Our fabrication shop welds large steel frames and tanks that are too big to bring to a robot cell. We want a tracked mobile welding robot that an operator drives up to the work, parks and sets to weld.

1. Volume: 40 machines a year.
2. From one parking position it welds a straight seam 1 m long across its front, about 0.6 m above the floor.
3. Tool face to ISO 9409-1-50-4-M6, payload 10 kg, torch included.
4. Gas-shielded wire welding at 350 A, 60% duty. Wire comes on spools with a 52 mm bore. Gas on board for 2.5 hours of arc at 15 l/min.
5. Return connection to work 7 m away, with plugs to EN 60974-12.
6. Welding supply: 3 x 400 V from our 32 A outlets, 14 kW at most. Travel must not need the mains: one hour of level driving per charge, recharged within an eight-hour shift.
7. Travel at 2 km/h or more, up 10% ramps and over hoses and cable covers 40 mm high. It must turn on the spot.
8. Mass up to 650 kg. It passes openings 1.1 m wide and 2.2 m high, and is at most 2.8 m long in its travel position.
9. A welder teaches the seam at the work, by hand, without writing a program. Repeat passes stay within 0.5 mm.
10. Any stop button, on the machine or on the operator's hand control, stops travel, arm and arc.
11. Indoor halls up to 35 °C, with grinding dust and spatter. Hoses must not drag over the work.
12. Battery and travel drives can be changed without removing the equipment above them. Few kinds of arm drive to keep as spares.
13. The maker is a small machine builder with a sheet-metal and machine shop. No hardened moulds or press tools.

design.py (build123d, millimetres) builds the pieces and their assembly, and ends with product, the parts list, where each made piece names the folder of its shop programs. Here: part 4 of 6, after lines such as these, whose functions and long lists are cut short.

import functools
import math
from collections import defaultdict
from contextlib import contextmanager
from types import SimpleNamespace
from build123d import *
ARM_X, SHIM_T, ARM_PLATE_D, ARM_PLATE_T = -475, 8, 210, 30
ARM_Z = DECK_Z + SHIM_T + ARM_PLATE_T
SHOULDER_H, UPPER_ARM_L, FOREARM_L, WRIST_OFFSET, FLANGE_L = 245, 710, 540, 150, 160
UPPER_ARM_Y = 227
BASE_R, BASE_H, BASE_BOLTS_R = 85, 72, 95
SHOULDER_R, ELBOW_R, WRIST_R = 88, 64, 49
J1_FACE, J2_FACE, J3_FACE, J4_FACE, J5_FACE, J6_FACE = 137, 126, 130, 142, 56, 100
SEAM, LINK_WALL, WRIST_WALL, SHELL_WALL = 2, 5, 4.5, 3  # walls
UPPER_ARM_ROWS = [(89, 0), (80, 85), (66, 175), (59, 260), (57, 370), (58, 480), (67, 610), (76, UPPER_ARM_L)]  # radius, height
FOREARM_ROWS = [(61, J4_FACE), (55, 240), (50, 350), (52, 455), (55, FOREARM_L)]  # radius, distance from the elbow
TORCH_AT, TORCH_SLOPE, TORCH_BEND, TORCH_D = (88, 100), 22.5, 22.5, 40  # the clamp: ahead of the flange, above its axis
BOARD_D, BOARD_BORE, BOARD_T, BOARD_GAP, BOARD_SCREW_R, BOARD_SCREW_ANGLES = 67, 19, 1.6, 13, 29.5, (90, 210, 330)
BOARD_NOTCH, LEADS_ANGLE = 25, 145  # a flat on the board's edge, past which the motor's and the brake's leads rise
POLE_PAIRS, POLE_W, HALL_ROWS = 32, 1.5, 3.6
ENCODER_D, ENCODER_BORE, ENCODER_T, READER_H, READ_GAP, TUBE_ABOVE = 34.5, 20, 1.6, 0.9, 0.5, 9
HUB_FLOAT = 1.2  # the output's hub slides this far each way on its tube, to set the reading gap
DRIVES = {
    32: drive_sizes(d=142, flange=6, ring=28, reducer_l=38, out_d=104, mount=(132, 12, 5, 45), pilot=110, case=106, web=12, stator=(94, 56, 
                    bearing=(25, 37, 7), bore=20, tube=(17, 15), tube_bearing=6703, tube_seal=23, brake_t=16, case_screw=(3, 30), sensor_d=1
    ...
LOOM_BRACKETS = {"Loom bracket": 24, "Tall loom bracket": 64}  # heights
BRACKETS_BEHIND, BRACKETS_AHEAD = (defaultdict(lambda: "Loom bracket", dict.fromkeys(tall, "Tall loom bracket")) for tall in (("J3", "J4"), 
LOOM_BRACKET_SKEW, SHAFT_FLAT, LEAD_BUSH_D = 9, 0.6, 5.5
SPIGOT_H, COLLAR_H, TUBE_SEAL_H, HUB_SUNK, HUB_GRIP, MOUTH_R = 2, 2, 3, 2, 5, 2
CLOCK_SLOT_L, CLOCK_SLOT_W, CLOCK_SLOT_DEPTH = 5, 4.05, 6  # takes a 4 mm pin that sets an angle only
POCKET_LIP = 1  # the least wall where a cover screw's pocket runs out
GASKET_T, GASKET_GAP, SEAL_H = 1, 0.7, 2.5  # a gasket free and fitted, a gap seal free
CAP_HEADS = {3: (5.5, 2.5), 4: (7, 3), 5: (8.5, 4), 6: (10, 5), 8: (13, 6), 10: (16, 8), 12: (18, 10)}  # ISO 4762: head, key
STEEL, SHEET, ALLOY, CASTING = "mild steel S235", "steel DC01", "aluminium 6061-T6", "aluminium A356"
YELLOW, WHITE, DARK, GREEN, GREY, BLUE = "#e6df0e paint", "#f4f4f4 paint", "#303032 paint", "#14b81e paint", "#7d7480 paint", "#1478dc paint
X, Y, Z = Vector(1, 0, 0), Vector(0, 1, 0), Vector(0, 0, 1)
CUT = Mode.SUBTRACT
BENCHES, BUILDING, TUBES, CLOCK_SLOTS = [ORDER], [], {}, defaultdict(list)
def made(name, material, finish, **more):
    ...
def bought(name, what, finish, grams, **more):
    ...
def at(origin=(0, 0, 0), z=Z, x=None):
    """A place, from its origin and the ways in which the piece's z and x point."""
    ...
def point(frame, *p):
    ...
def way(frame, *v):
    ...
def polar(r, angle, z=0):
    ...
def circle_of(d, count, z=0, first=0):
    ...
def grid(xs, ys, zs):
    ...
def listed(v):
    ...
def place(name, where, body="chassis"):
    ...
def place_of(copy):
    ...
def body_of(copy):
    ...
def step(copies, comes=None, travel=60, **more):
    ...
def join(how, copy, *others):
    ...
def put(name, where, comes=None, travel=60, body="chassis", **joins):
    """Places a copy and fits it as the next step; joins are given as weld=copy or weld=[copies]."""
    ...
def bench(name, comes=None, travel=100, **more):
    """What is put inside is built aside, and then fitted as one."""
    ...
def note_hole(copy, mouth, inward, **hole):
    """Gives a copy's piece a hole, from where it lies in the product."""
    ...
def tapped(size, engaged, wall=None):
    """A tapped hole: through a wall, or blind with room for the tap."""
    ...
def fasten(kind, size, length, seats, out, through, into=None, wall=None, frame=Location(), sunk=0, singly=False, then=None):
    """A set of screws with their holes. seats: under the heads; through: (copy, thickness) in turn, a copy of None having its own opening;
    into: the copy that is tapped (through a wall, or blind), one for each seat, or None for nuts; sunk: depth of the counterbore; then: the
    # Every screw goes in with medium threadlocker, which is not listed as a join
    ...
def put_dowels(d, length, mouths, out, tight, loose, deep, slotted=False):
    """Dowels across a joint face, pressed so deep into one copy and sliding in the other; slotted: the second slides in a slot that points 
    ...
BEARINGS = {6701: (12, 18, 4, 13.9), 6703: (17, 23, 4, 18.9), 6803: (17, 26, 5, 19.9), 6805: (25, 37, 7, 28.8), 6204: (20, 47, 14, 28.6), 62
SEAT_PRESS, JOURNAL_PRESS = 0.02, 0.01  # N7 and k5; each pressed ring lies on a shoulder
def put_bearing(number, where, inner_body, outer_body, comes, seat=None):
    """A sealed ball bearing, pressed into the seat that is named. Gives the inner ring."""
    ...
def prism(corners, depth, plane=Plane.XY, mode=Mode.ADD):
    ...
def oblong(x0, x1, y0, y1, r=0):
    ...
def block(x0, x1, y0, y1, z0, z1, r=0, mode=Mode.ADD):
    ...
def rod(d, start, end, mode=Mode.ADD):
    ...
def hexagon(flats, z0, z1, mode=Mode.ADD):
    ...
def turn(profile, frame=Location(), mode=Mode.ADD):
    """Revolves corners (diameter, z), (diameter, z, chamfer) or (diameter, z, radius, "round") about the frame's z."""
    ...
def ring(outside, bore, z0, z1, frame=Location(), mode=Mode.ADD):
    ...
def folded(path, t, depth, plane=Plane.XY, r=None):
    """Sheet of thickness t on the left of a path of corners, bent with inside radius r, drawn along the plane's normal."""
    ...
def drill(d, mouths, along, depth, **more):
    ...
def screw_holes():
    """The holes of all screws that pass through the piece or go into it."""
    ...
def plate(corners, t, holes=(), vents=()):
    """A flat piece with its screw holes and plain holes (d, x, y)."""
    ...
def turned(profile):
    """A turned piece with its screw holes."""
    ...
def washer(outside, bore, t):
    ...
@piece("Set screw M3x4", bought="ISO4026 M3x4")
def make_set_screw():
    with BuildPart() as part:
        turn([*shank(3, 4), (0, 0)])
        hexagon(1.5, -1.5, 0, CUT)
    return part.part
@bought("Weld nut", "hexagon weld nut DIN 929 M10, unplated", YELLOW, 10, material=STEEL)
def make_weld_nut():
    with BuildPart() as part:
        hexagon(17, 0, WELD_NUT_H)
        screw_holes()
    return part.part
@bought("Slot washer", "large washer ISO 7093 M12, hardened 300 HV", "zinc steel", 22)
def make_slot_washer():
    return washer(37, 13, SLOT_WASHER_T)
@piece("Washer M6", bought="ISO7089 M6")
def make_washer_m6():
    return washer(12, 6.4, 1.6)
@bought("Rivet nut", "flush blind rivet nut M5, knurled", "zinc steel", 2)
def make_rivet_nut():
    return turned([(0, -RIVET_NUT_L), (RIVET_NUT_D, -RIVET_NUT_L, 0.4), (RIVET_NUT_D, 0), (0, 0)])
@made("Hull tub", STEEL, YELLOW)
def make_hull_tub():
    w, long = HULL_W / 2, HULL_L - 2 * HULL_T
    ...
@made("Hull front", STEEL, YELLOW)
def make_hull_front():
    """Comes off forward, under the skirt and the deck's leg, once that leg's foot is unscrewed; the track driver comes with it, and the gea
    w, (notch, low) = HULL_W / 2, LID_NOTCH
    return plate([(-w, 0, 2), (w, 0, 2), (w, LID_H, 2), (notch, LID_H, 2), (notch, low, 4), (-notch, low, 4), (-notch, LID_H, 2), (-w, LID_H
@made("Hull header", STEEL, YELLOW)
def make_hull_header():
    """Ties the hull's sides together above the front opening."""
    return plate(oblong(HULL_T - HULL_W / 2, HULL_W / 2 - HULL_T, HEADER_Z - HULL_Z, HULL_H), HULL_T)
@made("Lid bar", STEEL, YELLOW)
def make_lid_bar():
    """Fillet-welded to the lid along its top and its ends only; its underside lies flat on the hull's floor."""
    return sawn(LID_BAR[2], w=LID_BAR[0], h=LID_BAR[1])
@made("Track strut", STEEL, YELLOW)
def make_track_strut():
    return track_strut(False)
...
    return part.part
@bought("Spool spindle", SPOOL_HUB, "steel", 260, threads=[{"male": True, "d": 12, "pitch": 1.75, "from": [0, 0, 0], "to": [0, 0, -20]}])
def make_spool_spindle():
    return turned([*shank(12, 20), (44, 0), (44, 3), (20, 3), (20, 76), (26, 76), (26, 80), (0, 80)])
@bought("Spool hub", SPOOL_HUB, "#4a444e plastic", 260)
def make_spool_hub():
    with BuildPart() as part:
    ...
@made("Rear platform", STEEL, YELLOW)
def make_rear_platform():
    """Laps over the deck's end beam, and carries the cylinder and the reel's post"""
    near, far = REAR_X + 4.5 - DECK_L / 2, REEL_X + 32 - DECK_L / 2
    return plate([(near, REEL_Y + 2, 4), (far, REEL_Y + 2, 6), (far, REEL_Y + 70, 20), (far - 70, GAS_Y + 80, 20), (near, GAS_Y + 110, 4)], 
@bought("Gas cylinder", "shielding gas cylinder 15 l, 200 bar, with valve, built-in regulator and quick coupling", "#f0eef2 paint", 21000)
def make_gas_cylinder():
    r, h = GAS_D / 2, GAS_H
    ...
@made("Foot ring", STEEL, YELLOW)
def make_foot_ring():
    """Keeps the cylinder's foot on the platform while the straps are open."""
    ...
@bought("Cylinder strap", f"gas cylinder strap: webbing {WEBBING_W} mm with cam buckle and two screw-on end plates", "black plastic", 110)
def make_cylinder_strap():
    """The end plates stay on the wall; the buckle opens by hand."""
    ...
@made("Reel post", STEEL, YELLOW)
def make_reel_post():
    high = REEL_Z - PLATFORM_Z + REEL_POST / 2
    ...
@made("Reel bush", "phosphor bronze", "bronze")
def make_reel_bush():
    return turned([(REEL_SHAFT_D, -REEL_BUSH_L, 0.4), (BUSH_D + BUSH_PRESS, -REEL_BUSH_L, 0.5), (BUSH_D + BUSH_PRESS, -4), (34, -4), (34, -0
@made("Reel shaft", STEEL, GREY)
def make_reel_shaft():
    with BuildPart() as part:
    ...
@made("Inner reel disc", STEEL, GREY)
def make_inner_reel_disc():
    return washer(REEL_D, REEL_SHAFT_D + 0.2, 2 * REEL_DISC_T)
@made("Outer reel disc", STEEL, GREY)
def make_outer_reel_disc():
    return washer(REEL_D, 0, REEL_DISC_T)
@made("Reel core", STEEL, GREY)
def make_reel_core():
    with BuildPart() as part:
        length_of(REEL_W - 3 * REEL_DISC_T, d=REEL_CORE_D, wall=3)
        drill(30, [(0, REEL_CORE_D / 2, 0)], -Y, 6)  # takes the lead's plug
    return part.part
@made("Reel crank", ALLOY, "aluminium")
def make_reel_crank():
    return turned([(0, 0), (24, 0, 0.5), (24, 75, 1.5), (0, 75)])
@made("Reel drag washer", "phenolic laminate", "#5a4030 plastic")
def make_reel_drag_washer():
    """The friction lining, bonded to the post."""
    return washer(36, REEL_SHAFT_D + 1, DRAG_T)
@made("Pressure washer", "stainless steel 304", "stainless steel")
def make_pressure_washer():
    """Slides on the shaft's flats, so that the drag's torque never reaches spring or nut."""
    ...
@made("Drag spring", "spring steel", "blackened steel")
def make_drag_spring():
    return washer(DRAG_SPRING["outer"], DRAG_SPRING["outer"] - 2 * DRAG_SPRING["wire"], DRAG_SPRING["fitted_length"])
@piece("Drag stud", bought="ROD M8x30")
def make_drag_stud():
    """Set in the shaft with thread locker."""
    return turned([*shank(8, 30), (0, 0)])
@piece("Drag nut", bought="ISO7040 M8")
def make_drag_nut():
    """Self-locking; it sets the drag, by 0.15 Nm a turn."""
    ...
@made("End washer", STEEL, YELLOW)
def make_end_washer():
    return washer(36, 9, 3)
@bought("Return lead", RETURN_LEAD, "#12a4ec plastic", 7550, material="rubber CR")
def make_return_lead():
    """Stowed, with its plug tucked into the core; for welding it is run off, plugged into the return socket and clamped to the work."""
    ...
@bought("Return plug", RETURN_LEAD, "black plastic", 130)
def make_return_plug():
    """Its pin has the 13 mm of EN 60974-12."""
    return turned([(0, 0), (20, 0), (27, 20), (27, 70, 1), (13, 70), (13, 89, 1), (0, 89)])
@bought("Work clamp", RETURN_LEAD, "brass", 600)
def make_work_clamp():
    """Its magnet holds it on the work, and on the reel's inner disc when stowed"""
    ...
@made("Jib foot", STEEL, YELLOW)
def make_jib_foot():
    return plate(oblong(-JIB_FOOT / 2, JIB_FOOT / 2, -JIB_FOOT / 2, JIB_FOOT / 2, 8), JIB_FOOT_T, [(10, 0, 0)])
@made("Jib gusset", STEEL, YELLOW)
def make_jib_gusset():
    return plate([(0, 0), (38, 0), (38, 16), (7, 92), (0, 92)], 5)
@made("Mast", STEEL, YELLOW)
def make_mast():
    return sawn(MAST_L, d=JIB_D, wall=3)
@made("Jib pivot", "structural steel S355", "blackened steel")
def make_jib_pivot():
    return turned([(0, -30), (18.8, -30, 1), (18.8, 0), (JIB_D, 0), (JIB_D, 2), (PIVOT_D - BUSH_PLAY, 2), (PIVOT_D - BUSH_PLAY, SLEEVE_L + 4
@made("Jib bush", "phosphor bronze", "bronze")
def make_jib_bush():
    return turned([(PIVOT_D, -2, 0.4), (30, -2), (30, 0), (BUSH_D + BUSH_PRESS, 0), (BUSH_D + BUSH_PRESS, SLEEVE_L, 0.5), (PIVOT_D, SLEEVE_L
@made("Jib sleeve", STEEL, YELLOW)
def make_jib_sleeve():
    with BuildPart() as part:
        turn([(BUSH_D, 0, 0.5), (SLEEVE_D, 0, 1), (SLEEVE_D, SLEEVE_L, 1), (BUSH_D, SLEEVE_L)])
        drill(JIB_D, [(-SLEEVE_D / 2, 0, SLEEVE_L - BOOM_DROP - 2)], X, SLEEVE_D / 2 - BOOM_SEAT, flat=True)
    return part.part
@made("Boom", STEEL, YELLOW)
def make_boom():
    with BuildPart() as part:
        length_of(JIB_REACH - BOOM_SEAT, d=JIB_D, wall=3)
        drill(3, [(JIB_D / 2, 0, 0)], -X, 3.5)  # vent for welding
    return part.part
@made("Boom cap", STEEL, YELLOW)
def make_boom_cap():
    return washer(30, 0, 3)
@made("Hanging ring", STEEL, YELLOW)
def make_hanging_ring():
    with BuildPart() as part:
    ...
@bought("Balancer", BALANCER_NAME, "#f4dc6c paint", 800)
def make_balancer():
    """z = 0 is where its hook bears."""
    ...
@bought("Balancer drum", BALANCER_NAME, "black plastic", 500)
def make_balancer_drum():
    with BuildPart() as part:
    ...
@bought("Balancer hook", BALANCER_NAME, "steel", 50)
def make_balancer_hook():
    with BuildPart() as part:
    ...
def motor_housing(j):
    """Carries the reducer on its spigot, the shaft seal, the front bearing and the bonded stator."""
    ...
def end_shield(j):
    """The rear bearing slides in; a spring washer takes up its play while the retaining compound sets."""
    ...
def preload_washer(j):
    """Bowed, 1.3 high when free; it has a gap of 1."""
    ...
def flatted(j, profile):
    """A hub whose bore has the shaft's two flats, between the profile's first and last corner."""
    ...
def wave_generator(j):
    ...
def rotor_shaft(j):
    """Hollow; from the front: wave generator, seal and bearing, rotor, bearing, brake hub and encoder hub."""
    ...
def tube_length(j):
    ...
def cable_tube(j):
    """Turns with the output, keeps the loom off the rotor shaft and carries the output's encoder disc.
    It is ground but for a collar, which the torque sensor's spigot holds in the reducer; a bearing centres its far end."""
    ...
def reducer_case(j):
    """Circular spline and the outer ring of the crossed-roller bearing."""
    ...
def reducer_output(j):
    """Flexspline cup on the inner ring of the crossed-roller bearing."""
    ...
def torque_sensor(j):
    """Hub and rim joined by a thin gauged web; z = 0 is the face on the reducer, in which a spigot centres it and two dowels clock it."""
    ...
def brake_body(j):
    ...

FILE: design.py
def brake_disc(j):
    shaft, disc = j.bearing[0], 2 * j.lead_r - 9
    return flatted(j, [(shaft - 0.97, 1), (shaft + 5, 1), (shaft + 5, 2), (disc, 2), (disc, 5), (shaft + 5, 5), (shaft + 5, j.brake_t - HUB_SUNK), (shaft - 0.97, j.brake_t - HUB_SUNK)])


MOTOR_DISC_Z = HUB_SUNK + BOARD_GAP - READER_H - READ_GAP - ENCODER_T  # on its hub
DISC_SPIGOT, DISC_SPIGOT_H, TUBE_BEARING_Z = ENCODER_BORE - 0.04, ENCODER_T - 0.2, HUB_GRIP + 1
OUTPUT_HUB_Z = READER_H + READ_GAP + ENCODER_T  # above the board
SET_SCREW_Z = 3.7


def motor_hub(j):
    """Sits on the rotor shaft's end, and holds the motor's encoder disc and the cable tube's bearing."""
    shaft, top = j.bearing[0], MOTOR_DISC_Z + DISC_SPIGOT_H
    _, seat, width, _ = BEARINGS[j.tube_bearing]
    bore, seat, stop = shaft - 0.96, seat - SEAT_PRESS / 2, TUBE_BEARING_Z + width
    from_front = [(j.tube[0] + 1, top), (j.tube[0] + 1, stop + 0.5), (seat - 2, stop + 0.5), (seat - 2, stop), (seat, stop), (seat, HUB_GRIP)]
    from_behind = [(seat, top, 0.3), (seat, TUBE_BEARING_Z), (j.tube[0] + 3, TUBE_BEARING_Z), (j.tube[0] + 3, HUB_GRIP)]
    return turned([(bore, 0, 0.3), (shaft + 5, 0), (shaft + 5, MOTOR_DISC_Z - 2), (ENCODER_D, MOTOR_DISC_Z - 2), (ENCODER_D, MOTOR_DISC_Z), (DISC_SPIGOT, MOTOR_DISC_Z),
                   (DISC_SPIGOT, top, 0.3), *(from_front if seat < bore else from_behind), (bore, HUB_GRIP)])


def output_hub(j):
    """Caps the cable tube with a rounded mouth, and holds the output's encoder disc; z = 0 is the disc's back.
    It stands clear of the tube's end: it is slid down onto a feeler of READ_GAP laid on the reader, and locked there by its set screw."""
    (tube, bore), end = j.tube, TUBE_ABOVE - OUTPUT_HUB_Z + HUB_FLOAT
    top = end + MOUTH_R + 0.5
    return turned([(tube + 0.02, -DISC_SPIGOT_H, 0.3), (DISC_SPIGOT, -DISC_SPIGOT_H, 0.3), (DISC_SPIGOT, 0), (ENCODER_D, 0), (ENCODER_D, 1.5), (tube + 8, 1.5), (tube + 8, top, 0.5),
                   (bore - 0.2, top, MOUTH_R, "round"), (bore - 0.2, end), (tube + 0.02, end)])


def buy_drive(size):
    """The bought parts of one size of cartridge."""
    j = DRIVES[size]
    reducer = f"hollow strain wave reducer unit size {size}, {j.ratio}:1, with crossed-roller output bearing"
    motor = f"frameless servo motor {j.stator[0]} x {j.stator[2]}, 200 V {j.watts} W"
    brake = f"spring-applied brake 24 V 6 W {j.brake_nm} Nm"
    units = [("Reducer case", reducer, "steel", reducer_case), ("Reducer output", reducer, "steel", reducer_output),
             ("Wave generator", reducer, "steel", wave_generator),
             ("Stator", motor, "copper", lambda j: washer(*j.stator)), ("Rotor", motor, "blackened steel", lambda j: washer(j.stator[1] - 1, j.bearing[0] + 2.56, j.stator[2])),
             ("Brake", brake, "blackened steel", brake_body), ("Brake disc", brake, "steel", brake_disc),
             ("Torque sensor", f"two-channel joint torque sensor {j.sensor_d} mm with amplifier, 3.3 V", "aluminium", torque_sensor)]
    for (name, what, finish, shape), grams in zip(units, j.grams):
        bought(f"{name} {size}", what, finish, grams)(functools.partial(shape, j))
    shaft, seat, width = j.bearing
    bought(f"Preload washer {shaft}", f"curved spring washer for a {seat} mm ball bearing, 0.3 thick", "blackened steel", 0.4, material="spring steel", flexible=True)(lambda: preload_washer(j))
    bought(f"Lead bush {shaft}", f"nylon lead-through bush {LEAD_BUSH_D} x {width + 2}", "white plastic", 0.07, material="PA6")(lambda: washer(LEAD_BUSH_D - 0.06, 4.6, width + 2))
    bought(f"Shaft seal {shaft}", f"radial shaft seal {shaft} x {seat} x 5", "black rubber", 4, material="rubber NBR")(lambda: washer(seat, shaft, 5))
    bought(f"Tube seal {shaft}", f"radial shaft seal {j.tube[0]} x {j.tube_seal} x {TUBE_SEAL_H}", "black rubber", 1, material="rubber NBR")(lambda: washer(j.tube_seal, j.tube[0] - 0.01, TUBE_SEAL_H))


for drive_size in DRIVES:
    buy_drive(drive_size)


@made("Motor housing 32", ALLOY, "aluminium")
def make_motor_housing_32():
    return motor_housing(DRIVES[32])


@made("Motor housing 25", ALLOY, "aluminium")
def make_motor_housing_25():
    return motor_housing(DRIVES[25])


@made("Motor housing 17", ALLOY, "aluminium")
def make_motor_housing_17():
    return motor_housing(DRIVES[17])


@made("End shield 32", ALLOY, "aluminium")
def make_end_shield_32():
    return end_shield(DRIVES[32])


@made("End shield 25", ALLOY, "aluminium")
def make_end_shield_25():
    return end_shield(DRIVES[25])


@made("End shield 17", ALLOY, "aluminium")
def make_end_shield_17():
    return end_shield(DRIVES[17])


@made("Rotor shaft 32", "alloy steel 42CrMo4", "steel")
def make_rotor_shaft_32():
    return rotor_shaft(DRIVES[32])


@made("Rotor shaft 25", "alloy steel 42CrMo4", "steel")
def make_rotor_shaft_25():
    return rotor_shaft(DRIVES[25])


@made("Rotor shaft 17", "alloy steel 42CrMo4", "steel")
def make_rotor_shaft_17():
    return rotor_shaft(DRIVES[17])


@made("Cable tube 32", "stainless steel 304", "stainless steel")
def make_cable_tube_32():
    return cable_tube(DRIVES[32])


@made("Cable tube 25", "stainless steel 304", "stainless steel")
def make_cable_tube_25():
    return cable_tube(DRIVES[25])


@made("Cable tube 17", "stainless steel 304", "stainless steel")
def make_cable_tube_17():
    return cable_tube(DRIVES[17])


@made("Motor hub 25", ALLOY, "aluminium")
def make_motor_hub_25():
    return motor_hub(DRIVES[25])


@made("Motor hub 17", ALLOY, "aluminium")
def make_motor_hub_17():
    return motor_hub(DRIVES[17])


@made("Output hub 25", ALLOY, "aluminium")
def make_output_hub_25():
    return output_hub(DRIVES[25])


@made("Output hub 17", ALLOY, "aluminium")
def make_output_hub_17():
    return output_hub(DRIVES[17])


@bought("Encoder disc", f"axial magnetic nonius disc {ENCODER_D} x {ENCODER_BORE} on a steel back, for iC-MU150: outer master track of {POLE_PAIRS} pole pairs with {POLE_W:.2f} mm poles, inner nonius track of {POLE_PAIRS - 1}",
        "dark grey plastic", 6)
def make_encoder_disc():
    return washer(ENCODER_D, ENCODER_BORE, ENCODER_T)


@made("Joint board", "FR4", "green plastic")
def make_joint_board():
    with BuildPart() as part:
        ring(BOARD_D, BOARD_BORE, 0, BOARD_T)
        split(bisect_by=Plane(polar(BOARD_NOTCH, LEADS_ANGLE), z_dir=polar(1, LEADS_ANGLE)), keep=Keep.BOTTOM)
        drill(3.2, [polar(BOARD_SCREW_R, a, BOARD_T) for a in BOARD_SCREW_ANGLES], -Z, BOARD_T)
    return part.part


@bought("Board pillar", f"hexagon spacer M3 x {BOARD_GAP}, male-female", "brass", 2, threads=[{"male": True, "d": 3, "pitch": 0.5, "from": [0, 0, 0], "to": [0, 0, -5]}])
def make_board_pillar():
    with BuildPart() as part:
        hexagon(5, 0, BOARD_GAP)
        rod(3, (0, 0, -5), (0, 0, 0))
        screw_holes()
    return part.part


TIE_SLOTS = (-15, -24.5)  # from the bracket's screw


def loom_bracket(high):
    """A finger beside the joint's axis, to which the loom is tied."""
    with BuildPart() as part:
        folded([(3.5, 0), (-9, 0), (-9, high), (-BOARD_SCREW_R - 7, high)][::-1], 1, 7, Plane.YZ.offset(-3.5))
        for y in TIE_SLOTS:
            block(-1.5, 1.5, y - 0.8, y + 0.8, high - 2, high + 2, mode=CUT)
        screw_holes()
    return part.part


@made("Loom bracket", "stainless steel 304", "stainless steel")
def make_loom_bracket():
    return loom_bracket(LOOM_BRACKETS["Loom bracket"])


@made("Tall loom bracket", "stainless steel 304", "stainless steel")
def make_tall_loom_bracket():
    return loom_bracket(LOOM_BRACKETS["Tall loom bracket"])


PLUG_AT, TERMINAL_H = Vector(0, 7.5, 9.5), 3  # the middle of a motor's plug pair, from its bracket's screw


@made("Plug bracket", "stainless steel 304", "stainless steel")
def make_plug_bracket():
    """Holds a motor's plug pair clear of the board, which carries nothing above 24 V."""
    back, top = PLUG_AT.Y + 0.5, PLUG_AT.Z + 6
    with BuildPart() as part:
        folded([(-3.5, 0), (back, 0), (back, top)], 1, 12, Plane.YZ.offset(-6))
        for side in (-1, 1):
            prism([(side * x, y) for x, y in ((1.5, -3.5), (6, -3.5), (6, 4), (3.3, -1.7))], 1, mode=CUT)
        with Locations(at(PLUG_AT, Y)):
            Box(*plug_window(2), 2, mode=CUT)
        screw_holes()
    return part.part


@bought("Earth terminal", "earthing post M3 with toothed flange and nut", "brass", 2, threads=[{"male": True, "d": 3, "pitch": 0.5, "from": [0, 0, 0], "to": [0, 0, -5]}])
def make_earth_terminal():
    with BuildPart() as part:
        draw_socket("ring M3", Location(), TERMINAL_H)
        rod(3, (0, 0, -5), (0, 0, 0))
    return part.part


def put_terminal(where, on, wall=None):
    """An earthing post; its wire leaves along the place's x."""
    note_hole(on, where.position, way(where, -Z), **tapped(3, 5, wall))
    return put("Earth terminal", where, way(where, Z), 10, body_of(on))


def fit_drive(axis, size, frame, link, output_body):
    """Builds a cartridge on the bench and screws it into its link. The loom turns toward the frame's x behind it, and the other way ahead of it."""
    j, body, rotor = DRIVES[size], body_of(link), f"{axis} rotor"
    back, (shaft_d, _, width) = way(frame, Z), j.bearing
    number = next(n for n, sizes in BEARINGS.items() if sizes[:3] == j.bearing)
    up = lambda z: frame * Pos(0, 0, z)
    d = SimpleNamespace(axis=axis, size=size, j=j, frame=frame, body=body, output_body=output_body, bracket=BRACKETS_BEHIND[axis])
    with bench(f"{axis} drive", -back, 160):
        housing = put(f"Motor housing {size}", frame, body=body)
        front = put_bearing(number, up(j.seat - width), rotor, body, back, housing)
        d.stator = put(f"Stator {size}", up(j.stator_z), back, body=body, glue=housing)
        shaft = put(f"Rotor shaft {size}", frame, back, 90, rotor, press=front)
        d.rotor = put(f"Rotor {size}", up(j.stator_z), back, 90, rotor, glue=shaft)
        rear = put_bearing(number, up(j.shield_z - 2), rotor, body, back)
        join("press", rear, shaft)
        put(f"Preload washer {shaft_d}", up(j.brake_z - 2), back, body=body)
        shield = put(f"End shield {size}", up(j.shield_z), back, body=body, glue=rear.replace("inner", "outer"))
        put(f"Lead bush {shaft_d}", up(j.shield_z - 2) * Pos(-j.lead_r, 0), back, body=body, glue=shield)
        d.brake, disc = place(f"Brake {size}", up(j.brake_z), body), place(f"Brake disc {size}", up(j.brake_z), rotor)
        step([d.brake, disc], back)
        join("glue", disc, shaft)
        fasten("Cap screw", *j.case_screw, circle_of(2 * j.screw_r, 3, j.brake_top, 30), Z, [(d.brake, j.brake_t), (shield, width)], housing, frame=frame)
        d.earth = put_terminal(frame * at(polar(26, 113, j.brake_top), Z, -X), d.brake)
        with bench(f"{axis} motor encoder", back, 30):
            hub = put(f"Motor hub {shaft_d}", up(j.brake_top - HUB_SUNK), body=rotor)
            steady = put_bearing(j.tube_bearing, place_of(hub) * Pos(0, 0, TUBE_BEARING_Z), output_body, rotor, back if size == 17 else -back, hub)
            put("Encoder disc", place_of(hub) * Pos(0, 0, MOTOR_DISC_Z), back, body=rotor, glue=hub)
        join("glue", hub, shaft)
        put(f"Shaft seal {shaft_d}", up(-j.flange - 2), -back, body=body, press=housing)
        d.generator = put(f"Wave generator {size}", up(-j.flange - 14), -back, body=rotor, glue=shaft)
        put(f"Tube seal {shaft_d}", place_of(d.generator), -back, body=rotor, press=d.generator)
        case, d.output = place(f"Reducer case {size}", frame, body), place(f"Reducer output {size}", frame, output_body)
        circle, count, thread, length = j.inner
        d.sensor = place(f"Torque sensor {size}", up(-j.output), output_body)
        with bench(f"{axis} reducer", -back, 60):  # its dowels are pressed while an anvil can stand in the empty cup
            step([case, d.output])
            put_dowels(*j.dowel, [point(frame, p) for p in circle_of(circle, 2, -j.output, 30)], -back, d.output, d.sensor, j.dowel[1] / 2)
        put(f"Cable tube {size}", up(j.tube_end - tube_length(j) / 2), -back, 150, output_body, glue=[d.output, steady])
        step([d.sensor], -back)
        grip = j.sensor_t + 2.5 - thread  # the arm's cap screws are of class 12.9
        fasten("Cap screw", thread, length, circle_of(circle, count, -j.output - grip), -Z, [(d.sensor, grip)], d.output, j.reducer_l - 15, frame, thread + 0.5)
        feet = [polar(BOARD_SCREW_R, a, j.brake_top) for a in BOARD_SCREW_ANGLES]
        pillars = [place("Board pillar", frame * Pos(foot), body) for foot in feet]
        for foot in feet:
            note_hole(d.brake, point(frame, foot), -back, **tapped(3, 5))
        step(pillars, back, 10)
        d.board = put("Joint board", up(j.board_z), back, body=body)
        with bench(f"{axis} output encoder", back, 30):
            hub = put(f"Output hub {shaft_d}", up(j.board_top + OUTPUT_HUB_Z), body=output_body)
            put("Encoder disc", place_of(hub) * at(z=-Z), -back, body=output_body, glue=hub)
        screw = place_of(hub) * at((j.tube[0] / 2 + 4, 0, SET_SCREW_Z), X)
        note_hole(hub, screw.position, way(screw, -Z), **tapped(3, 4, 4.3))
        put("Set screw M3x4", screw, way(screw, Z), 8, output_body)
        d.holders = []
        for foot, pillar, name in zip(feet, pillars, (d.bracket * (axis != "J2"), "Plug bracket", "Plug bracket" * (axis == "J5"))):
            seat, through = foot + Z * (BOARD_GAP + BOARD_T), [(None, BOARD_T)]
            d.holders.append(name and put(name, frame * Pos(seat) * Rot(0, 0, -LOOM_BRACKET_SKEW * (name == d.bracket)), back, body=body))
            if name:
                seat, through = seat + Z, [(d.holders[-1], 1), *through]
            d.last = fasten("Cap screw", 3, 6, [seat], Z, through, pillar, frame=frame)[0]
        if size != 17:
            d.output_bracket = fit_output_bracket(d, d.sensor, 3)
    circle, count, thread, length = j.mount
    fasten("Cap screw", thread, length, circle_of(circle, count, -j.flange - j.ring, 180 / count), -Z, [(case, j.ring), (housing, j.flange)], link, None if axis == "J6" else j.web, frame)
    return d


def fit_output_bracket(d, on, ahead, wall=None):
    """The loom's bracket on the output's side, so far ahead of the torque sensor's rim."""
    seat = Vector(0, BOARD_SCREW_R, -d.j.length - ahead)
    bracket = put(BRACKETS_AHEAD[d.axis], d.frame * at(seat, -Z, -X) * Rot(0, 0, -LOOM_BRACKET_SKEW), way(d.frame, -Z), 20, d.output_body)
    fasten("Cap screw", 3, 6, [seat - Z], -Z, [(bracket, 1)], on, wall, d.frame)
    return bracket


def note_clock_slot(d, link):
    """The sensor's pin stands in a radial slot: it clocks the link, which the pilot alone centres."""
    CLOCK_SLOTS[link.rpartition("-")[0]].append(place_of(link).inverse() * d.frame * Pos(d.j.outer[0] / 2, 0, -d.j.length))

def clock_slots():
    for mouth in CLOCK_SLOTS[BUILDING[-1].name]:
        with BuildSketch(Plane(mouth)) as slot:
            SlotOverall(CLOCK_SLOT_L, CLOCK_SLOT_W)
        extrude(slot.sketch, CLOCK_SLOT_DEPTH, dir=way(mouth, -Z), mode=CUT)


def bolt_output(d, link):
    """Screws the next link to a cartridge's torque sensor, from inside that link."""
    j, (circle, count, thread, length) = d.j, d.j.outer
    note_clock_slot(d, link)
    return fasten("Cap screw", thread, length, circle_of(circle, count, -j.length - j.web, 180 / count), -Z, [(link, j.web)], d.sensor, j.sensor_t - 0.5, d.frame)


# ---------------------------------------------------------------- links of the arm
# Each link is a skin, parted on a slanted plane into a casting and a cover. inset gives the room inside it, stock the casting before machining.

LARGE, MEDIUM, SMALL = DRIVES[32], DRIVES[25], DRIVES[17]
ELBOW_J3_FACE, ELBOW_J4_FACE, WRIST_J5_FACE = J3_FACE - MEDIUM.length, J4_FACE - SMALL.length, WRIST_OFFSET - J5_FACE - SMALL.length
NECK_D, NECK_AT = 82, 80  # the wrist's nose, under ring and sleeve


def opening(origin, normal, across, screws, thread, seat, mouth=None, tail=None):
    """A cover's parting plane, with its screws in that plane and the height of their seats; mouth, tail: ellipses (y of the middle, radii) that blunt the casting's lip and the cover's tail."""
    return SimpleNamespace(plane=Plane(origin=origin, x_dir=across, z_dir=normal), screws=screws, thread=thread, seat=seat, mouth=mouth, tail=tail, boss=3 * thread + 1, deep=3 * thread + 5)


def four(x, y):
    return [(x, y), (-x, y), (-x, -y), (x, -y)]


SHOULDER_OPENING = opening((0, -4, 4), (0, -1, 1), X, [(0, 99), *((side * x, y) for x, y in ((64, 68), (79, -9), (47, -84)) for side in (-1, 1))], 4, 5)
ROOT_OPENING = opening((0, UPPER_ARM_Y + 16, 0), (0, 1, -0.45), X, [(69, 45), (-69, 45), (-61, -70), (61, -70)], 4, 5)
HEAD_OPENING = opening((0, UPPER_ARM_Y + 8, UPPER_ARM_L), (0, 4, 3), X, [(51, 55), (-51, 55), (-59, -38), (0, -77), (59, -38)], 4, 5)
ELBOW_OPENING = opening((1, -1, 0), (1, -1, 0), Z, four(39, 54), 4, 5)
FOREARM_OPENING = opening((-FOREARM_L, -16.5, 0), polar(1, 245), Z, [(33, 40), (-33, 40), (43, -19), (0, -72), (-43, -19)], 3, 3, (-20, 38, 61), (129, 75, 210))
WRIST_OPENING = opening((2, 2, 0), (1, 1, 0), Z, [(43, 0), (-43, 0)], 3, 4)


def spindle(rows, frame, start=None):
    """A flowing body through rows (radius, z). It ends in a ball, and starts with a ball or flat at start."""
    (r0, z0), (r1, z1) = rows[0], rows[-1]
    with BuildSketch(Plane(frame * Plane.XZ.location)) as sketch:
        with BuildLine():
            if start is None:
                first = (0, z0 - r0)
                RadiusArc(first, rows[0], -r0)
            else:
                first = (0, start)
                Polyline(first, *([(r0, start)] if start < z0 else []), rows[0])
            Spline(rows, tangents=[(0, 1), (0, 1)])
            RadiusArc(rows[-1], (0, z1 + r1), -r1)
            Line((0, z1 + r1), first)
        make_face()
    revolve(sketch.sketch, Axis(frame.position, way(frame, Z)))


def barrel(rows, frame, inset):
    """A round leg through rows (radius, distance)."""
    *side, end = [(2 * (r - inset), z) for r, z in rows]
    turn([(0, rows[0][1]), *side, (*end, 2.5) if inset else end, (0, rows[-1][1])], frame)


def ball(r, frame):
    with Locations(frame):
        Sphere(r)


@functools.cache
def shoulder_skin(inset=0, stock=0):
    r, end = SHOULDER_R - inset, stock - LARGE.web * bool(inset)
    with BuildPart() as part:
        with BuildSketch(Plane.YZ):
            with BuildLine():
                Polyline((0, r + 1), (0, -J1_FACE - end), *([(r - 3, -J1_FACE - end)] if inset else []), (r, 3 * bool(inset) - J1_FACE - end), (r, 54))
                Spline((r, 54), (r - 14 + inset / 3, 76 - 0.8 * inset), (0, r + 1), tangents=[(0, 1), (-1, 0)])
            make_face()
        revolve(axis=Axis.Z)
        barrel([(SHOULDER_R - 1.5, 0), (SHOULDER_R - 1.5, J2_FACE + end)], at(z=Y, x=-Z), inset)
    return part.part


@functools.cache
def upper_arm_skin(inset=0, stock=0):
    root = J2_FACE + LARGE.length + LARGE.web if inset else J2_FACE + SEAM - stock
    head = (68.5, J3_FACE + MEDIUM.web) if inset else (ELBOW_R, ELBOW_J3_FACE + SEAM - stock)
    with BuildPart() as part:
        spindle([(r - inset, z) for r, z in UPPER_ARM_ROWS], at((0, UPPER_ARM_Y, 0), Z, -Y))
        if inset:
            rod(2 * SHOULDER_R - 3, (0, 0, 0), (0, root, 0), CUT)
        else:
            barrel([(SHOULDER_R - 1.5, root), (SHOULDER_R - 1.5, UPPER_ARM_Y)], at(z=Y, x=Z), 0)
        barrel([(74, UPPER_ARM_Y), head], at((0, 0, UPPER_ARM_L), Y, -Z), inset)
    return part.part


@functools.cache
def elbow_skin(inset=0, stock=0):
    with BuildPart() as part:
        ball(ELBOW_R + 1.5 - inset, at(z=(-1, 1, 0), x=Z))
        barrel([(ELBOW_R, 0), (ELBOW_R, ELBOW_J3_FACE + stock - MEDIUM.web * bool(inset))], at(z=Y, x=-X), inset)
        barrel([(ELBOW_R - 1, 0), (ELBOW_R - 1, ELBOW_J4_FACE + stock - SMALL.web * bool(inset))], at(z=-X, x=Y), inset)
    return part.part


@functools.cache
def forearm_skin(inset=0, stock=0):
    end = stock - SMALL.web * bool(inset)
    with BuildPart() as part:
        spindle([(r - inset, max(x, J4_FACE - end)) for r, x in FOREARM_ROWS], at(z=-X, x=Y), J4_FACE - end)
        barrel([(WRIST_R + 4, 0), (WRIST_R + 1, J5_FACE - 12), (WRIST_R + 1, J5_FACE + end)], at((-FOREARM_L, 0, 0), Y, X), inset)
        if inset:
            rod(2 * WRIST_R, (-FOREARM_L, J5_FACE + end, 0), (-FOREARM_L, J5_FACE, 0), CUT)
    return part.part


@functools.cache
def wrist_skin(inset=0, stock=0):
    end = stock - SMALL.web * bool(inset)
    nose = [(44.5, NECK_AT - 4)] if inset else [(44.5, NECK_AT + min(stock, 2)), (NECK_D / 2 + min(stock, 2), NECK_AT + 1.2 * min(stock, 2)), (NECK_D / 2 + min(stock, 2), J6_FACE + stock)]
    with BuildPart() as part:
        ball(WRIST_R + 2 - inset, at(z=(-1, -1, 0), x=Z))
        barrel([(WRIST_R + 1, 0), (WRIST_R + 1, WRIST_J5_FACE + end)], at(z=-Y, x=-X), inset)
        barrel([(WRIST_R, 0), *nose], at(z=-X, x=-Y), inset)
        if inset:
            rod(60, (0, -WRIST_J5_FACE - end, 0), (0, -WRIST_J5_FACE, 0), CUT)
    return part.part


def leave_bosses(o, low, high):
    """Takes a boss for each cover screw out of a room, with a web to the wall."""
    with BuildSketch() as sketch:
        for x, y in o.screws:
            SlotCenterPoint(Vector(x, y) + Vector(x, y).normalized() * 15, (x, y), o.boss)
    extrude(o.plane.offset(low) * sketch.sketch, high - low, dir=o.plane.z_dir, mode=CUT)


def hollow_link(skin, wall, openings, stock):
    """The cast shell behind the covers' planes, with a boss for each cover screw."""
    with BuildPart() as room:
        add(skin(wall))
        for o in openings:
            if o.mouth:
                with BuildSketch(o.plane):
                    with Locations((0, o.mouth[0])):
                        Ellipse(*o.mouth[1:])
                extrude(amount=6, both=True)
            leave_bosses(o, -o.deep, 4)
    add(skin(0, stock))
    add(room.part, mode=CUT)
    for o in openings:
        split(bisect_by=o.plane.offset(stock), keep=Keep.BOTTOM)


def pilot_bore(d, face, depth, stock):
    """A drive's centring bore in a face whose z points outward."""
    if stock:
        ring(d - 2 * stock, 0, -depth - 0.5, stock, face, CUT)
    else:
        turn([(0, -depth - 0.5), (d, -depth - 0.5), (d, -0.5), (d + 1, 0), (0, 0)], face, CUT)


# The machined faces of each link: place (z outward), centring bore, its depth, outside diameter
LINK_FACES = {
    "Shoulder": [(at((0, 0, -J1_FACE), -Z), LARGE.pilot, LARGE.web, 2 * SHOULDER_R), (at((0, J2_FACE, 0), Y), LARGE.pilot, LARGE.web, 2 * SHOULDER_R - 3)],
    "Upper arm": [(at((0, J2_FACE + LARGE.length, 0), -Y), LARGE.sensor_pilot, LARGE.web, LARGE.sensor_d + 4), (at((0, J3_FACE, UPPER_ARM_L), -Y), MEDIUM.pilot, MEDIUM.web, MEDIUM.d + 2)],
    "Elbow": [(at((0, ELBOW_J3_FACE, 0), Y), MEDIUM.sensor_pilot, MEDIUM.web, 2 * ELBOW_R), (at((-ELBOW_J4_FACE, 0, 0), -X), SMALL.sensor_pilot, SMALL.web, 2 * ELBOW_R - 2)],
    "Forearm": [(at((-J4_FACE, 0, 0), X), SMALL.pilot, SMALL.web, 2 * FOREARM_ROWS[0][0]), (at((-FOREARM_L, J5_FACE, 0), Y), SMALL.pilot, SMALL.web, 2 * WRIST_R + 2)],
    "Wrist": [(at((0, -WRIST_J5_FACE, 0), -Y), SMALL.sensor_pilot, SMALL.web, 2 * WRIST_R + 2), (at((-J6_FACE, 0, 0), -X), SMALL.pilot, J6_FACE - NECK_AT + 4, NECK_D + 4)],
}


def link_casting(name, skin, wall, openings, stock=0):
    with BuildPart() as part:
        hollow_link(skin, wall, openings, stock)
        if name == "Upper arm":  # cups round the two reducers
            (root, _, _, pad), (head, _, _, seat) = LINK_FACES[name]
            turn([(0, stock), (pad - 4, stock), (pad, -2), (2 * SHOULDER_R - 13, -2, 4), (2 * SHOULDER_R - 13, 70), (0, 70)] if stock else
                 [(0, 0), (pad - 2, 0), (pad, -2), (2 * SHOULDER_R - 13, -2, 4), (2 * SHOULDER_R - 13, 70), (0, 70)], root, CUT)
            ring(seat + 4, 0, 2, 60, head, CUT)
            ring(seat, 0, stock, 3, head, CUT)
        for face, bore, depth, _ in LINK_FACES[name]:
            pilot_bore(bore, face, depth, stock)
        if not stock:
            clock_slots()
            screw_holes()
    return part.part


def cover_shell(skin, o):
    """The shell in front of a parting plane and its gasket, with a boss for each screw."""
    with BuildPart() as room:
        add(skin(SHELL_WALL))
        leave_bosses(o, -1, 90)
    with BuildPart() as part:
        add(skin())
        add(room.part, mode=CUT)
        split(bisect_by=o.plane.offset(GASKET_GAP), keep=Keep.TOP)
        if o.tail:
            with BuildSketch(o.plane):
                with Locations((0, o.tail[0])):
                    Ellipse(*o.tail[1:])
            extrude(amount=90, mode=Mode.INTERSECT)
    return part.part


def blunt_pocket(skin, o, x, y):
    """A round notch ends the lip of a screw's pocket before the sloping skin thins it to a feather edge."""
    up, foot, r = o.plane.z_dir, o.plane.from_local_coords((x, y)), (CAP_HEADS[o.thread][0] + 1) / 2
    skin_over = lambda p: max(skin().find_intersection_points(Axis(p, up)), key=lambda hit: hit[0].dot(up))
    downhill = up.cross(skin_over(foot)[1]).cross(up).normalized()
    lip = skin_over(foot + downhill * (r + POCKET_LIP))[0]
    with BuildSketch(Plane(origin=lip, x_dir=up, z_dir=downhill)) as notch:
        SlotOverall(8 * r, 1.5 * r, align=(Align.MIN, Align.CENTER))
    extrude(notch.sketch, r, both=True, mode=CUT)


def link_cover(skin, o):
    """A collar under each sunk screw bears on the casting, and so sets the gasket's squeeze."""
    with BuildPart() as part:
        add(cover_shell(skin, o))
        for x, y in o.screws:
            ring(o.thread + 2.6, 0, 0, GASKET_T, o.plane.location * Pos(x, y))
        screw_holes()
        for x, y in o.screws:
            blunt_pocket(skin, o, x, y)
    return part.part


def link_gasket(skin, o):
    """The cover's rim, cut from foam."""
    rim = (o.plane.location.inverse() * cover_shell(skin, o)).faces().filter_by(Plane.XY).sort_by(SortBy.AREA)[-1]
    with BuildPart() as part:
        extrude(Pos(0, 0, -GASKET_GAP) * rim, GASKET_T, dir=Z)
        drill(o.thread + 3, [(x, y, GASKET_T) for x, y in o.screws], -Z, GASKET_T)
    return part.part


def fit_cover(name, o, link):
    frame = place_of(link) * o.plane.location
    put(name.replace("cover", "gasket"), frame, way(frame, Z), 90, body_of(link), glue=link)
    cover = put(name, place_of(link), way(frame, Z), 90, body_of(link))
    fasten("Cap screw", o.thread, 2 * o.thread + 4, [(x, y, o.seat) for x, y in o.screws], Z, [(cover, o.seat)], link, frame=frame, sunk=70)
    return cover


@made("Shoulder", CASTING, WHITE)
def make_shoulder():
    return link_casting("Shoulder", shoulder_skin, LINK_WALL, [SHOULDER_OPENING])


@made("Upper arm", CASTING, WHITE)
def make_upper_arm():
    return link_casting("Upper arm", upper_arm_skin, LINK_WALL, [ROOT_OPENING, HEAD_OPENING])


@made("Elbow", CASTING, WHITE)
def make_elbow():
    return link_casting("Elbow", elbow_skin, LINK_WALL, [ELBOW_OPENING])


@made("Forearm", CASTING, WHITE)
def make_forearm():
    return link_casting("Forearm", forearm_skin, WRIST_WALL, [FOREARM_OPENING])


@made("Wrist", CASTING, WHITE)
def make_wrist():
    return link_casting("Wrist", wrist_skin, WRIST_WALL, [WRIST_OPENING])


def lamp_slot(play=0):
    with BuildPart() as part:
        with BuildSketch(SHOULDER_OPENING.plane.offset(40)):
            SlotOverall(108 + 2 * play, 20 + 2 * play, rotation=90)
        extrude(amount=90)
    return part.part


@made("Shoulder cover", "PA12", WHITE)
def make_shoulder_cover():
    with BuildPart() as part:
        add(link_cover(shoulder_skin, SHOULDER_OPENING))
        add(lamp_slot(0.1), mode=CUT)
    return part.part


@made("Status lens", "resin", "#19e028 plastic")
def make_status_lens():
    with BuildPart() as part:
        add(shoulder_skin())
        add(shoulder_skin(SHELL_WALL), mode=CUT)
        add(lamp_slot(), mode=Mode.INTERSECT)
    return part.part


@made("Root cover", "PA12", WHITE)
def make_root_cover():
    return link_cover(upper_arm_skin, ROOT_OPENING)


@made("Head cover", "PA12", WHITE)
def make_head_cover():
    return link_cover(upper_arm_skin, HEAD_OPENING)


@made("Elbow cover", "PA12", WHITE)
def make_elbow_cover():
    return link_cover(elbow_skin, ELBOW_OPENING)


@made("Forearm cover", "PA12", WHITE)
def make_forearm_cover():
    return link_cover(forearm_skin, FOREARM_OPENING)


@made("Wrist cover", "PA12", WHITE)
def make_wrist_cover():
    return link_cover(wrist_skin, WRIST_OPENING)


@made("Shoulder gasket", "foam", "black rubber")
def make_shoulder_gasket():
    return link_gasket(shoulder_skin, SHOULDER_OPENING)


@made("Root gasket", "foam", "black rubber")
def make_root_gasket():
    return link_gasket(upper_arm_skin, ROOT_OPENING)


@made("Head gasket", "foam", "black rubber")
def make_head_gasket():
    return link_gasket(upper_arm_skin, HEAD_OPENING)


@made("Elbow gasket", "foam", "black rubber")
def make_elbow_gasket():
    return link_gasket(elbow_skin, ELBOW_OPENING)


@made("Forearm gasket", "foam", "black rubber")
def make_forearm_gasket():
    return link_gasket(forearm_skin, FOREARM_OPENING)


@made("Wrist gasket", "foam", "black rubber")
def make_wrist_gasket():
    return link_gasket(wrist_skin, WRIST_OPENING)


BASE_FACE = SHOULDER_H - J1_FACE - LARGE.length
BASE_FOOT, BASE_POCKET_D, OUTLET_X, OUTLET_H, BASE_SEAT = 8, 15, 102, 48, 158


def base_casting(stock=0):
    """A flared foot, hollow from below, with a pad at the rear for the side outlet."""
    under = BASE_FACE - LARGE.web
    with BuildPart() as part:
        turn([(0, -stock), (206 + stock / 10, -stock), (205.6, 4), (188, 21), (176, 37), (2 * BASE_R + 1, 50), (2 * BASE_R - 0.4, BASE_H + stock), (0, BASE_H + stock)])
        with BuildSketch(Plane.XY.offset(-stock)):
            with Locations((OUTLET_X - 20, 0)):
                RectangleRounded(47, 76, 5)
        extrude(amount=OUTLET_H + stock, taper=1.5)
        turn([(0, -stock), (158, -stock), (152, under, 5), (0, under)], mode=CUT)
        turn([(0, BASE_FACE + 2), (152, BASE_FACE + 2, 3), (154, BASE_H + 2), (0, BASE_H + 2)], mode=CUT)
        if stock:
            turn([(0, under), (LARGE.sensor_pilot - 4, under), (LARGE.sensor_pilot - 5, BASE_FACE + 2), (0, BASE_FACE + 2)], mode=CUT)
        else:
            ring(LARGE.sensor_d + 6, 0, BASE_FACE, BASE_H, mode=CUT)
            ring(BASE_SEAT, 0, BASE_H - 5, BASE_H, mode=CUT)
            pilot_bore(LARGE.sensor_pilot, at((0, 0, BASE_FACE)), LARGE.web, 0)
            block(OUTLET_X, OUTLET_X + 10, -45, 45, 0, 60, mode=CUT)
            drill(BASE_POCKET_D, circle_of(2 * BASE_BOLTS_R, 4, BASE_H, 45), -Z, BASE_H - BASE_FOOT, flat=True)
            clock_slots()
            screw_holes()
    return part.part


@made("Arm base", CASTING, DARK)
def make_arm_base():
    return base_casting()


@made("Outlet cap", "PA12", DARK)
def make_outlet_cap():
    """Closes the side outlet; on this machine the cable leaves downward."""
    with BuildPart() as part:
        block(-38, 38, -58, 23, 0, 20, 6)
        chamfer(part.edges().group_by(Axis.Z)[-1], 3)
        block(-22, 22, -19, 19, 0, 16, 3, CUT)
        block(-38, 38, -58, -23, 0, 5, mode=CUT)  # clears the arm's plate
        block(-30, 30, -52, -27, 0, 16, 3, CUT)
        rod(14, (-36, -46, 12.5), (-45, -46, 12.5))
        screw_holes()
    return part.part


@made("Arm plate", ALLOY, DARK)
def make_arm_plate():
    with BuildPart() as part:
        turn([(0, 0), (ARM_PLATE_D, 0, 1), (ARM_PLATE_D, ARM_PLATE_T - 4), (206, ARM_PLATE_T), (0, ARM_PLATE_T)])
        for d, x, y in WELLS:
            rod(d, (x, y, 0), (x, y, ARM_PLATE_T), CUT)
        screw_holes()
    return part.part


@made("Base ring", "PA12", GREEN)
def make_base_ring():
    high = SHOULDER_H - J1_FACE - BASE_H - SEAM
    seam = [(175, 25), (173, 25), (173, 26.5), (175, 26.5)]
    return turned([(152, -4), (BASE_SEAT - 0.3, -4, 0.5), (BASE_SEAT - 0.3, 0), (2 * BASE_R, 0), (2 * BASE_R, 22), (175, 22), *seam, (175, high), (152, high), (152, high - 3),
                   (164, high - 8), (164, 6), (152, 3)])


# The plugs at which the forearm parts from the elbow: columns, and place on their bracket
ELBOW_PLUGS = {"J4": (2, -6.5, 92), "J5": (2, 6.5, 92), "J6": (2, 6.5, 80), "bus": (3, -6.5, 80)}
ELBOW_BRACKET_T = 2


@made("Elbow bracket", "stainless steel 304", "stainless steel")
def make_elbow_bracket():
    with BuildPart() as part:
        folded([(0, 100), (0, 0), (14, 0)], ELBOW_BRACKET_T, 29, Plane.YZ.offset(-14.5))
        for side in (-1, 1):  # clears the heads of the joint's screws
            prism([(side * x, z) for x, z in ((10, 0), (15, 0), (15, 36), (10, 26))], 15, Plane.XZ.offset(-14.5), CUT)
        for columns, x, z in ELBOW_PLUGS.values():
            with Locations(at((x, 0, z), Y)):
                Box(*plug_window(columns), 4, mode=CUT)
        screw_holes()
    return part.part


def sleeve(d0, d1, length, bore):
    """A guard round a reducer, bonded by its inner flange to the link ahead of it."""
    return turned([(bore, 0), (d0, 0), (d1, length), (d1 - 12, length), (d1 - 12, length - 3), (d1 - 6, length - 6), (d0 - 6, 3), (bore, 3)])


@made("Forearm ring", "PA12", GREEN)
def make_forearm_ring():
    return sleeve(2 * ELBOW_R - 2, 2 * FOREARM_ROWS[0][0] + 1, SMALL.length - SEAM, SMALL.sensor_d + 0.4)


@made("Wrist collar", "PA12", WHITE)
def make_wrist_collar():
    return sleeve(2 * WRIST_R + 2, 2 * WRIST_R + 2, SMALL.length - SEAM, SMALL.sensor_d + 0.4)


@made("Wrist ring", "PA12", GREEN)
def make_wrist_ring():
    return turned([(NECK_D + 0.3, 0, 0.5), (90, 0, 0.5), (90, 14, 0.5), (NECK_D + 0.3, 14)])


@made("Flange sleeve", "PA12", DARK)
def make_flange_sleeve():
    with BuildPart() as part:
        ring(88, 0, 0, 40)
        prism(oblong(-14, 14, 8, 30, 4), 50, Plane.XZ)  # blank boss for a tool socket
        rod(14, (0, -50, 19), (0, -54, 19))
        ring(NECK_D + 0.3, 0, 0, 40, mode=CUT)
    return part.part


def gap_seal(d, bore):
    """Bonded by its back to one link; its lip runs on the next."""
    return turned([(bore, 0), (d, 0), (d, 0.8), (bore + 2, 0.8), (d - 1, SEAL_H - 0.8), (d - 1, SEAL_H), (bore, 1.4)])


GAP_SEALS = {"J1": (173, 156), "J2": (171, 160), "J3": (126, 114), "J4": (120, 110), "J5": (98, 88), "J6": (87, 81)}
for seal_axis, (seal_d, seal_bore) in GAP_SEALS.items():
    bought(f"{seal_axis} gap seal", f"axial lip seal {seal_bore} x {seal_d} x {SEAL_H}", "black rubber", 8, material="rubber NBR")(functools.partial(gap_seal, seal_d, seal_bore))

TOOL_FLANGE_T = FLANGE_L - J6_FACE - SMALL.length


@made("Tool flange", ALLOY, DARK)
def make_tool_flange():
    """ISO 9409-1-50-4-M6."""
    t = TOOL_FLANGE_T
    with BuildPart() as part:
        turn([(0, 12), (40, 12), (40, 4), (SMALL.sensor_pilot, 4), (SMALL.sensor_pilot, 0, 0.5), (72, 0), (72, -4), (91, -4, 1), (91, 9, 2), (63, 9), (63, t, 0.5), (31.5, t, 0.5), (31.5, t - 5), (0, t - 5)])
        clock_slots()
        screw_holes()
    return part.part


# ---------------------------------------------------------------- torch

INSULATOR_D, INSULATOR_T, TORCH_ARM_T, CLAMP_L, CLAMP_DROP = 70, 14, 20, 36, 32
POCKET_D, POCKET_FLOOR, POCKET_PLUG_H, WASHER_T = 12.5, 5, 4, 1.6  # the screws' pockets in the insulating disc
SADDLE_SCREWS, SADDLE_DOWELS = (-5.5, 5.5), ((-4.5, -13), (4.5, 13))
TORCH_FRAME = at((TORCH_AT[1], 0, TORCH_AT[0]), (-math.sin(math.radians(TORCH_SLOPE)), 0, math.cos(math.radians(TORCH_SLOPE))))  # on the flange, whose x is up


@made("Insulating disc", "phenolic laminate", "#9a9a9a plastic")
def make_insulating_disc():
    """The flange's screws are sunk into one face and the torch arm's into the other, each under a plug, so that no metal of one side lies open to the other."""
    return turned([(0, -4), (31.44, -4, 0.5), (31.44, 0), (INSULATOR_D, 0), (INSULATOR_D, INSULATOR_T, 0.4), (0, INSULATOR_T)])


@bought("Insulating plug", f"solid silicone plug for a {POCKET_D} mm hole, {POCKET_PLUG_H} high", "#9a9a9a plastic", 0.6, material="silicone")
def make_insulating_plug():
    return turned([(0, 0), (POCKET_D + 0.3, 0, 0.6), (POCKET_D + 0.3, POCKET_PLUG_H), (0, POCKET_PLUG_H)])


def screw_insulated(disc, floors, out, deep, into):
    """Screws with washers on the floors of pockets in the insulating disc, and a plug over each."""
    up = way(FLANGE, out)
    for floor in floors:
        note_hole(disc, point(FLANGE, floor + out * deep), -up, d=POCKET_D, depth=deep, flat=True)
    step([place("Washer M6", FLANGE * at(floor, out), "flange") for floor in floors], up, deep + 2)
    fasten("Button screw", 6, 16, [floor + out * WASHER_T for floor in floors], out, [(None, WASHER_T), (disc, POCKET_FLOOR)], into, frame=FLANGE)
    for floor in floors:
        put("Insulating plug", FLANGE * at(floor + out * (deep - POCKET_PLUG_H), out), up, 10, "flange", press=disc)


def torch_arm_outline():
    """Seen from the side: x ahead of the flange, y up."""
    under = lambda drop, along: tuple(round(c, 3) for c in tuple(point(TORCH_FRAME, -drop, 0, along))[::-2])
    return [(INSULATOR_T, -18), (INSULATOR_T + 14, -18), under(CLAMP_DROP + 24, CLAMP_L / 2), under(CLAMP_DROP, CLAMP_L / 2), under(CLAMP_DROP, -CLAMP_L / 2), (INSULATOR_T, 20)]


@made("Torch arm", ALLOY, "#8d8092 paint")
def make_torch_arm():
    return plate(torch_arm_outline(), TORCH_ARM_T)


def clamp_half(high, ear):
    """Half of the torch's clamp; the halves stand 1 apart when they grip."""
    with BuildPart() as part:
        prism([(0.5, -29), (ear, -29), (high, -11), (high, 11), (ear, 29), (0.5, 29)], CLAMP_L, Plane.XY.offset(-CLAMP_L / 2))
        rod(TORCH_D, (0, 0, -CLAMP_L), (0, 0, CLAMP_L), CUT)
        clock_slots()
        screw_holes()
    return part.part


@made("Torch saddle", ALLOY, "aluminium")
def make_torch_saddle():
    return clamp_half(CLAMP_DROP, 13)


@made("Torch cap", ALLOY, "aluminium")
def make_torch_cap():
    return clamp_half(24, 5)


TORCH_REAR, TORCH_NECK, TORCH_BEND_R, TORCH_NOZZLE = -84, 250, 70, 88
NOZZLE_FRAME = Pos(-TORCH_BEND_R, 0, TORCH_NECK) * Rot(0, -TORCH_BEND, 0) * Pos(TORCH_BEND_R, 0, 0)


TORCH_NAME = "air-cooled robot MAG torch 350 A, 22 degree neck, with liner, diffuser and contact tip"


@bought("Torch", TORCH_NAME, "#3c3c40 plastic", 1000,
        threads=[{"male": True, "d": 16, "pitch": 1, "from": listed(point(NOZZLE_FRAME, 0, 0, 8)), "to": listed(point(NOZZLE_FRAME, 0, 0, 24))}])
def make_torch():
    with BuildPart() as part:
        turn([(0, TORCH_REAR), (36, TORCH_REAR, 3), (36, -70), (TORCH_D, -68), (TORCH_D, -58), (37, -58), (37, -54), (TORCH_D, -54), (TORCH_D, 22), (45, 22), (45, 36), (42, 36),
              (42, 40), (45, 40), (45, 60, 2), (20, 60), (20, TORCH_NECK), (0, TORCH_NECK)])
        for d, z, long in ((47, 49, 20), (38, TORCH_REAR + 7, 14)):  # grip flutes
            with Locations(circle_of(d, 12, z)):
                Cylinder(2.5, long, mode=CUT)
        with BuildSketch(Plane.XY.offset(TORCH_NECK)):
            Circle(10)
        revolve(axis=Axis((-TORCH_BEND_R, 0, TORCH_NECK), -Y), revolution_arc=TORCH_BEND)
        turn([(0, 0), (20, 0), (20, 8), (16, 8), (16, 24), (12, 24), (12, 55), (8, 58), (6, TORCH_NOZZLE - 2), (0, TORCH_NOZZLE - 2)], NOZZLE_FRAME)
    return part.part


@bought("Neck collar", TORCH_NAME, "chrome", 100)
def make_neck_collar():
    with BuildPart() as part:
        turn([(20, 60), (34, 60), (34, 67), (32, 67), (32, 69), (34, 69), (34, 76), (28, 84), (28, 102, 2), (20, 102)])
        with Locations(grid([0], [-14, 14], [93])):  # spanner flats
            Box(20, 4, 10, mode=CUT)
    return part.part


@bought("Gas nozzle", "conical gas nozzle 16 mm, nickel-plated copper", "chrome", 90, threads=[{"male": False, "d": 16, "pitch": 1, "from": [0, 0, 8], "to": [0, 0, 26]}])
def make_gas_nozzle():
    return turned([(16, 8), (26, 8, 2), (26, 40), (24, 40), (24, 42), (25, 42), (25, 62), (23.5, 62), (23.5, 64), (25, 64), (25, 70), (18, TORCH_NOZZLE), (15, TORCH_NOZZLE), (20, 68), (20, 26), (16, 26)])


# ---------------------------------------------------------------- the arm, put together

BASE = Pos(ARM_X, 0, ARM_Z)
SHOULDER = BASE * Pos(0, 0, SHOULDER_H)
ELBOW = SHOULDER * Pos(0, 0, UPPER_ARM_L)
WRIST = ELBOW * Pos(-FOREARM_L, WRIST_OFFSET, 0)
FLANGE = WRIST * at((-FLANGE_L, 0, 0), -X, Z)
TORCH = FLANGE * TORCH_FRAME
# The ranges are the arm's own; the controller keeps it out of deck, cabinet and jib.
# Axis: link before, link after, direction, range each way, speed, rated and peak torque
AXES = {"J1": ("chassis", "shoulder", Z, 180, 120, 280, 450), "J2": ("shoulder", "upper arm", -Y, 180, 120, 280, 450), "J3": ("upper arm", "elbow", Y, 270, 180, 120, 200),
        "J4": ("elbow", "forearm", X, 190, 180, 40, 70), "J5": ("forearm", "wrist", Y, 180, 180, 40, 70), "J6": ("wrist", "flange", X, 190, 180, 40, 70)}
ARM, ARM_EARTHS = {}, {}
BOND_R = 38  # of the earthing posts in forearm and wrist, from J5


def put_seal(axis, where, on):
    put(f"{axis} gap seal", where, way(where, Z), 70, body_of(on), glue=on)
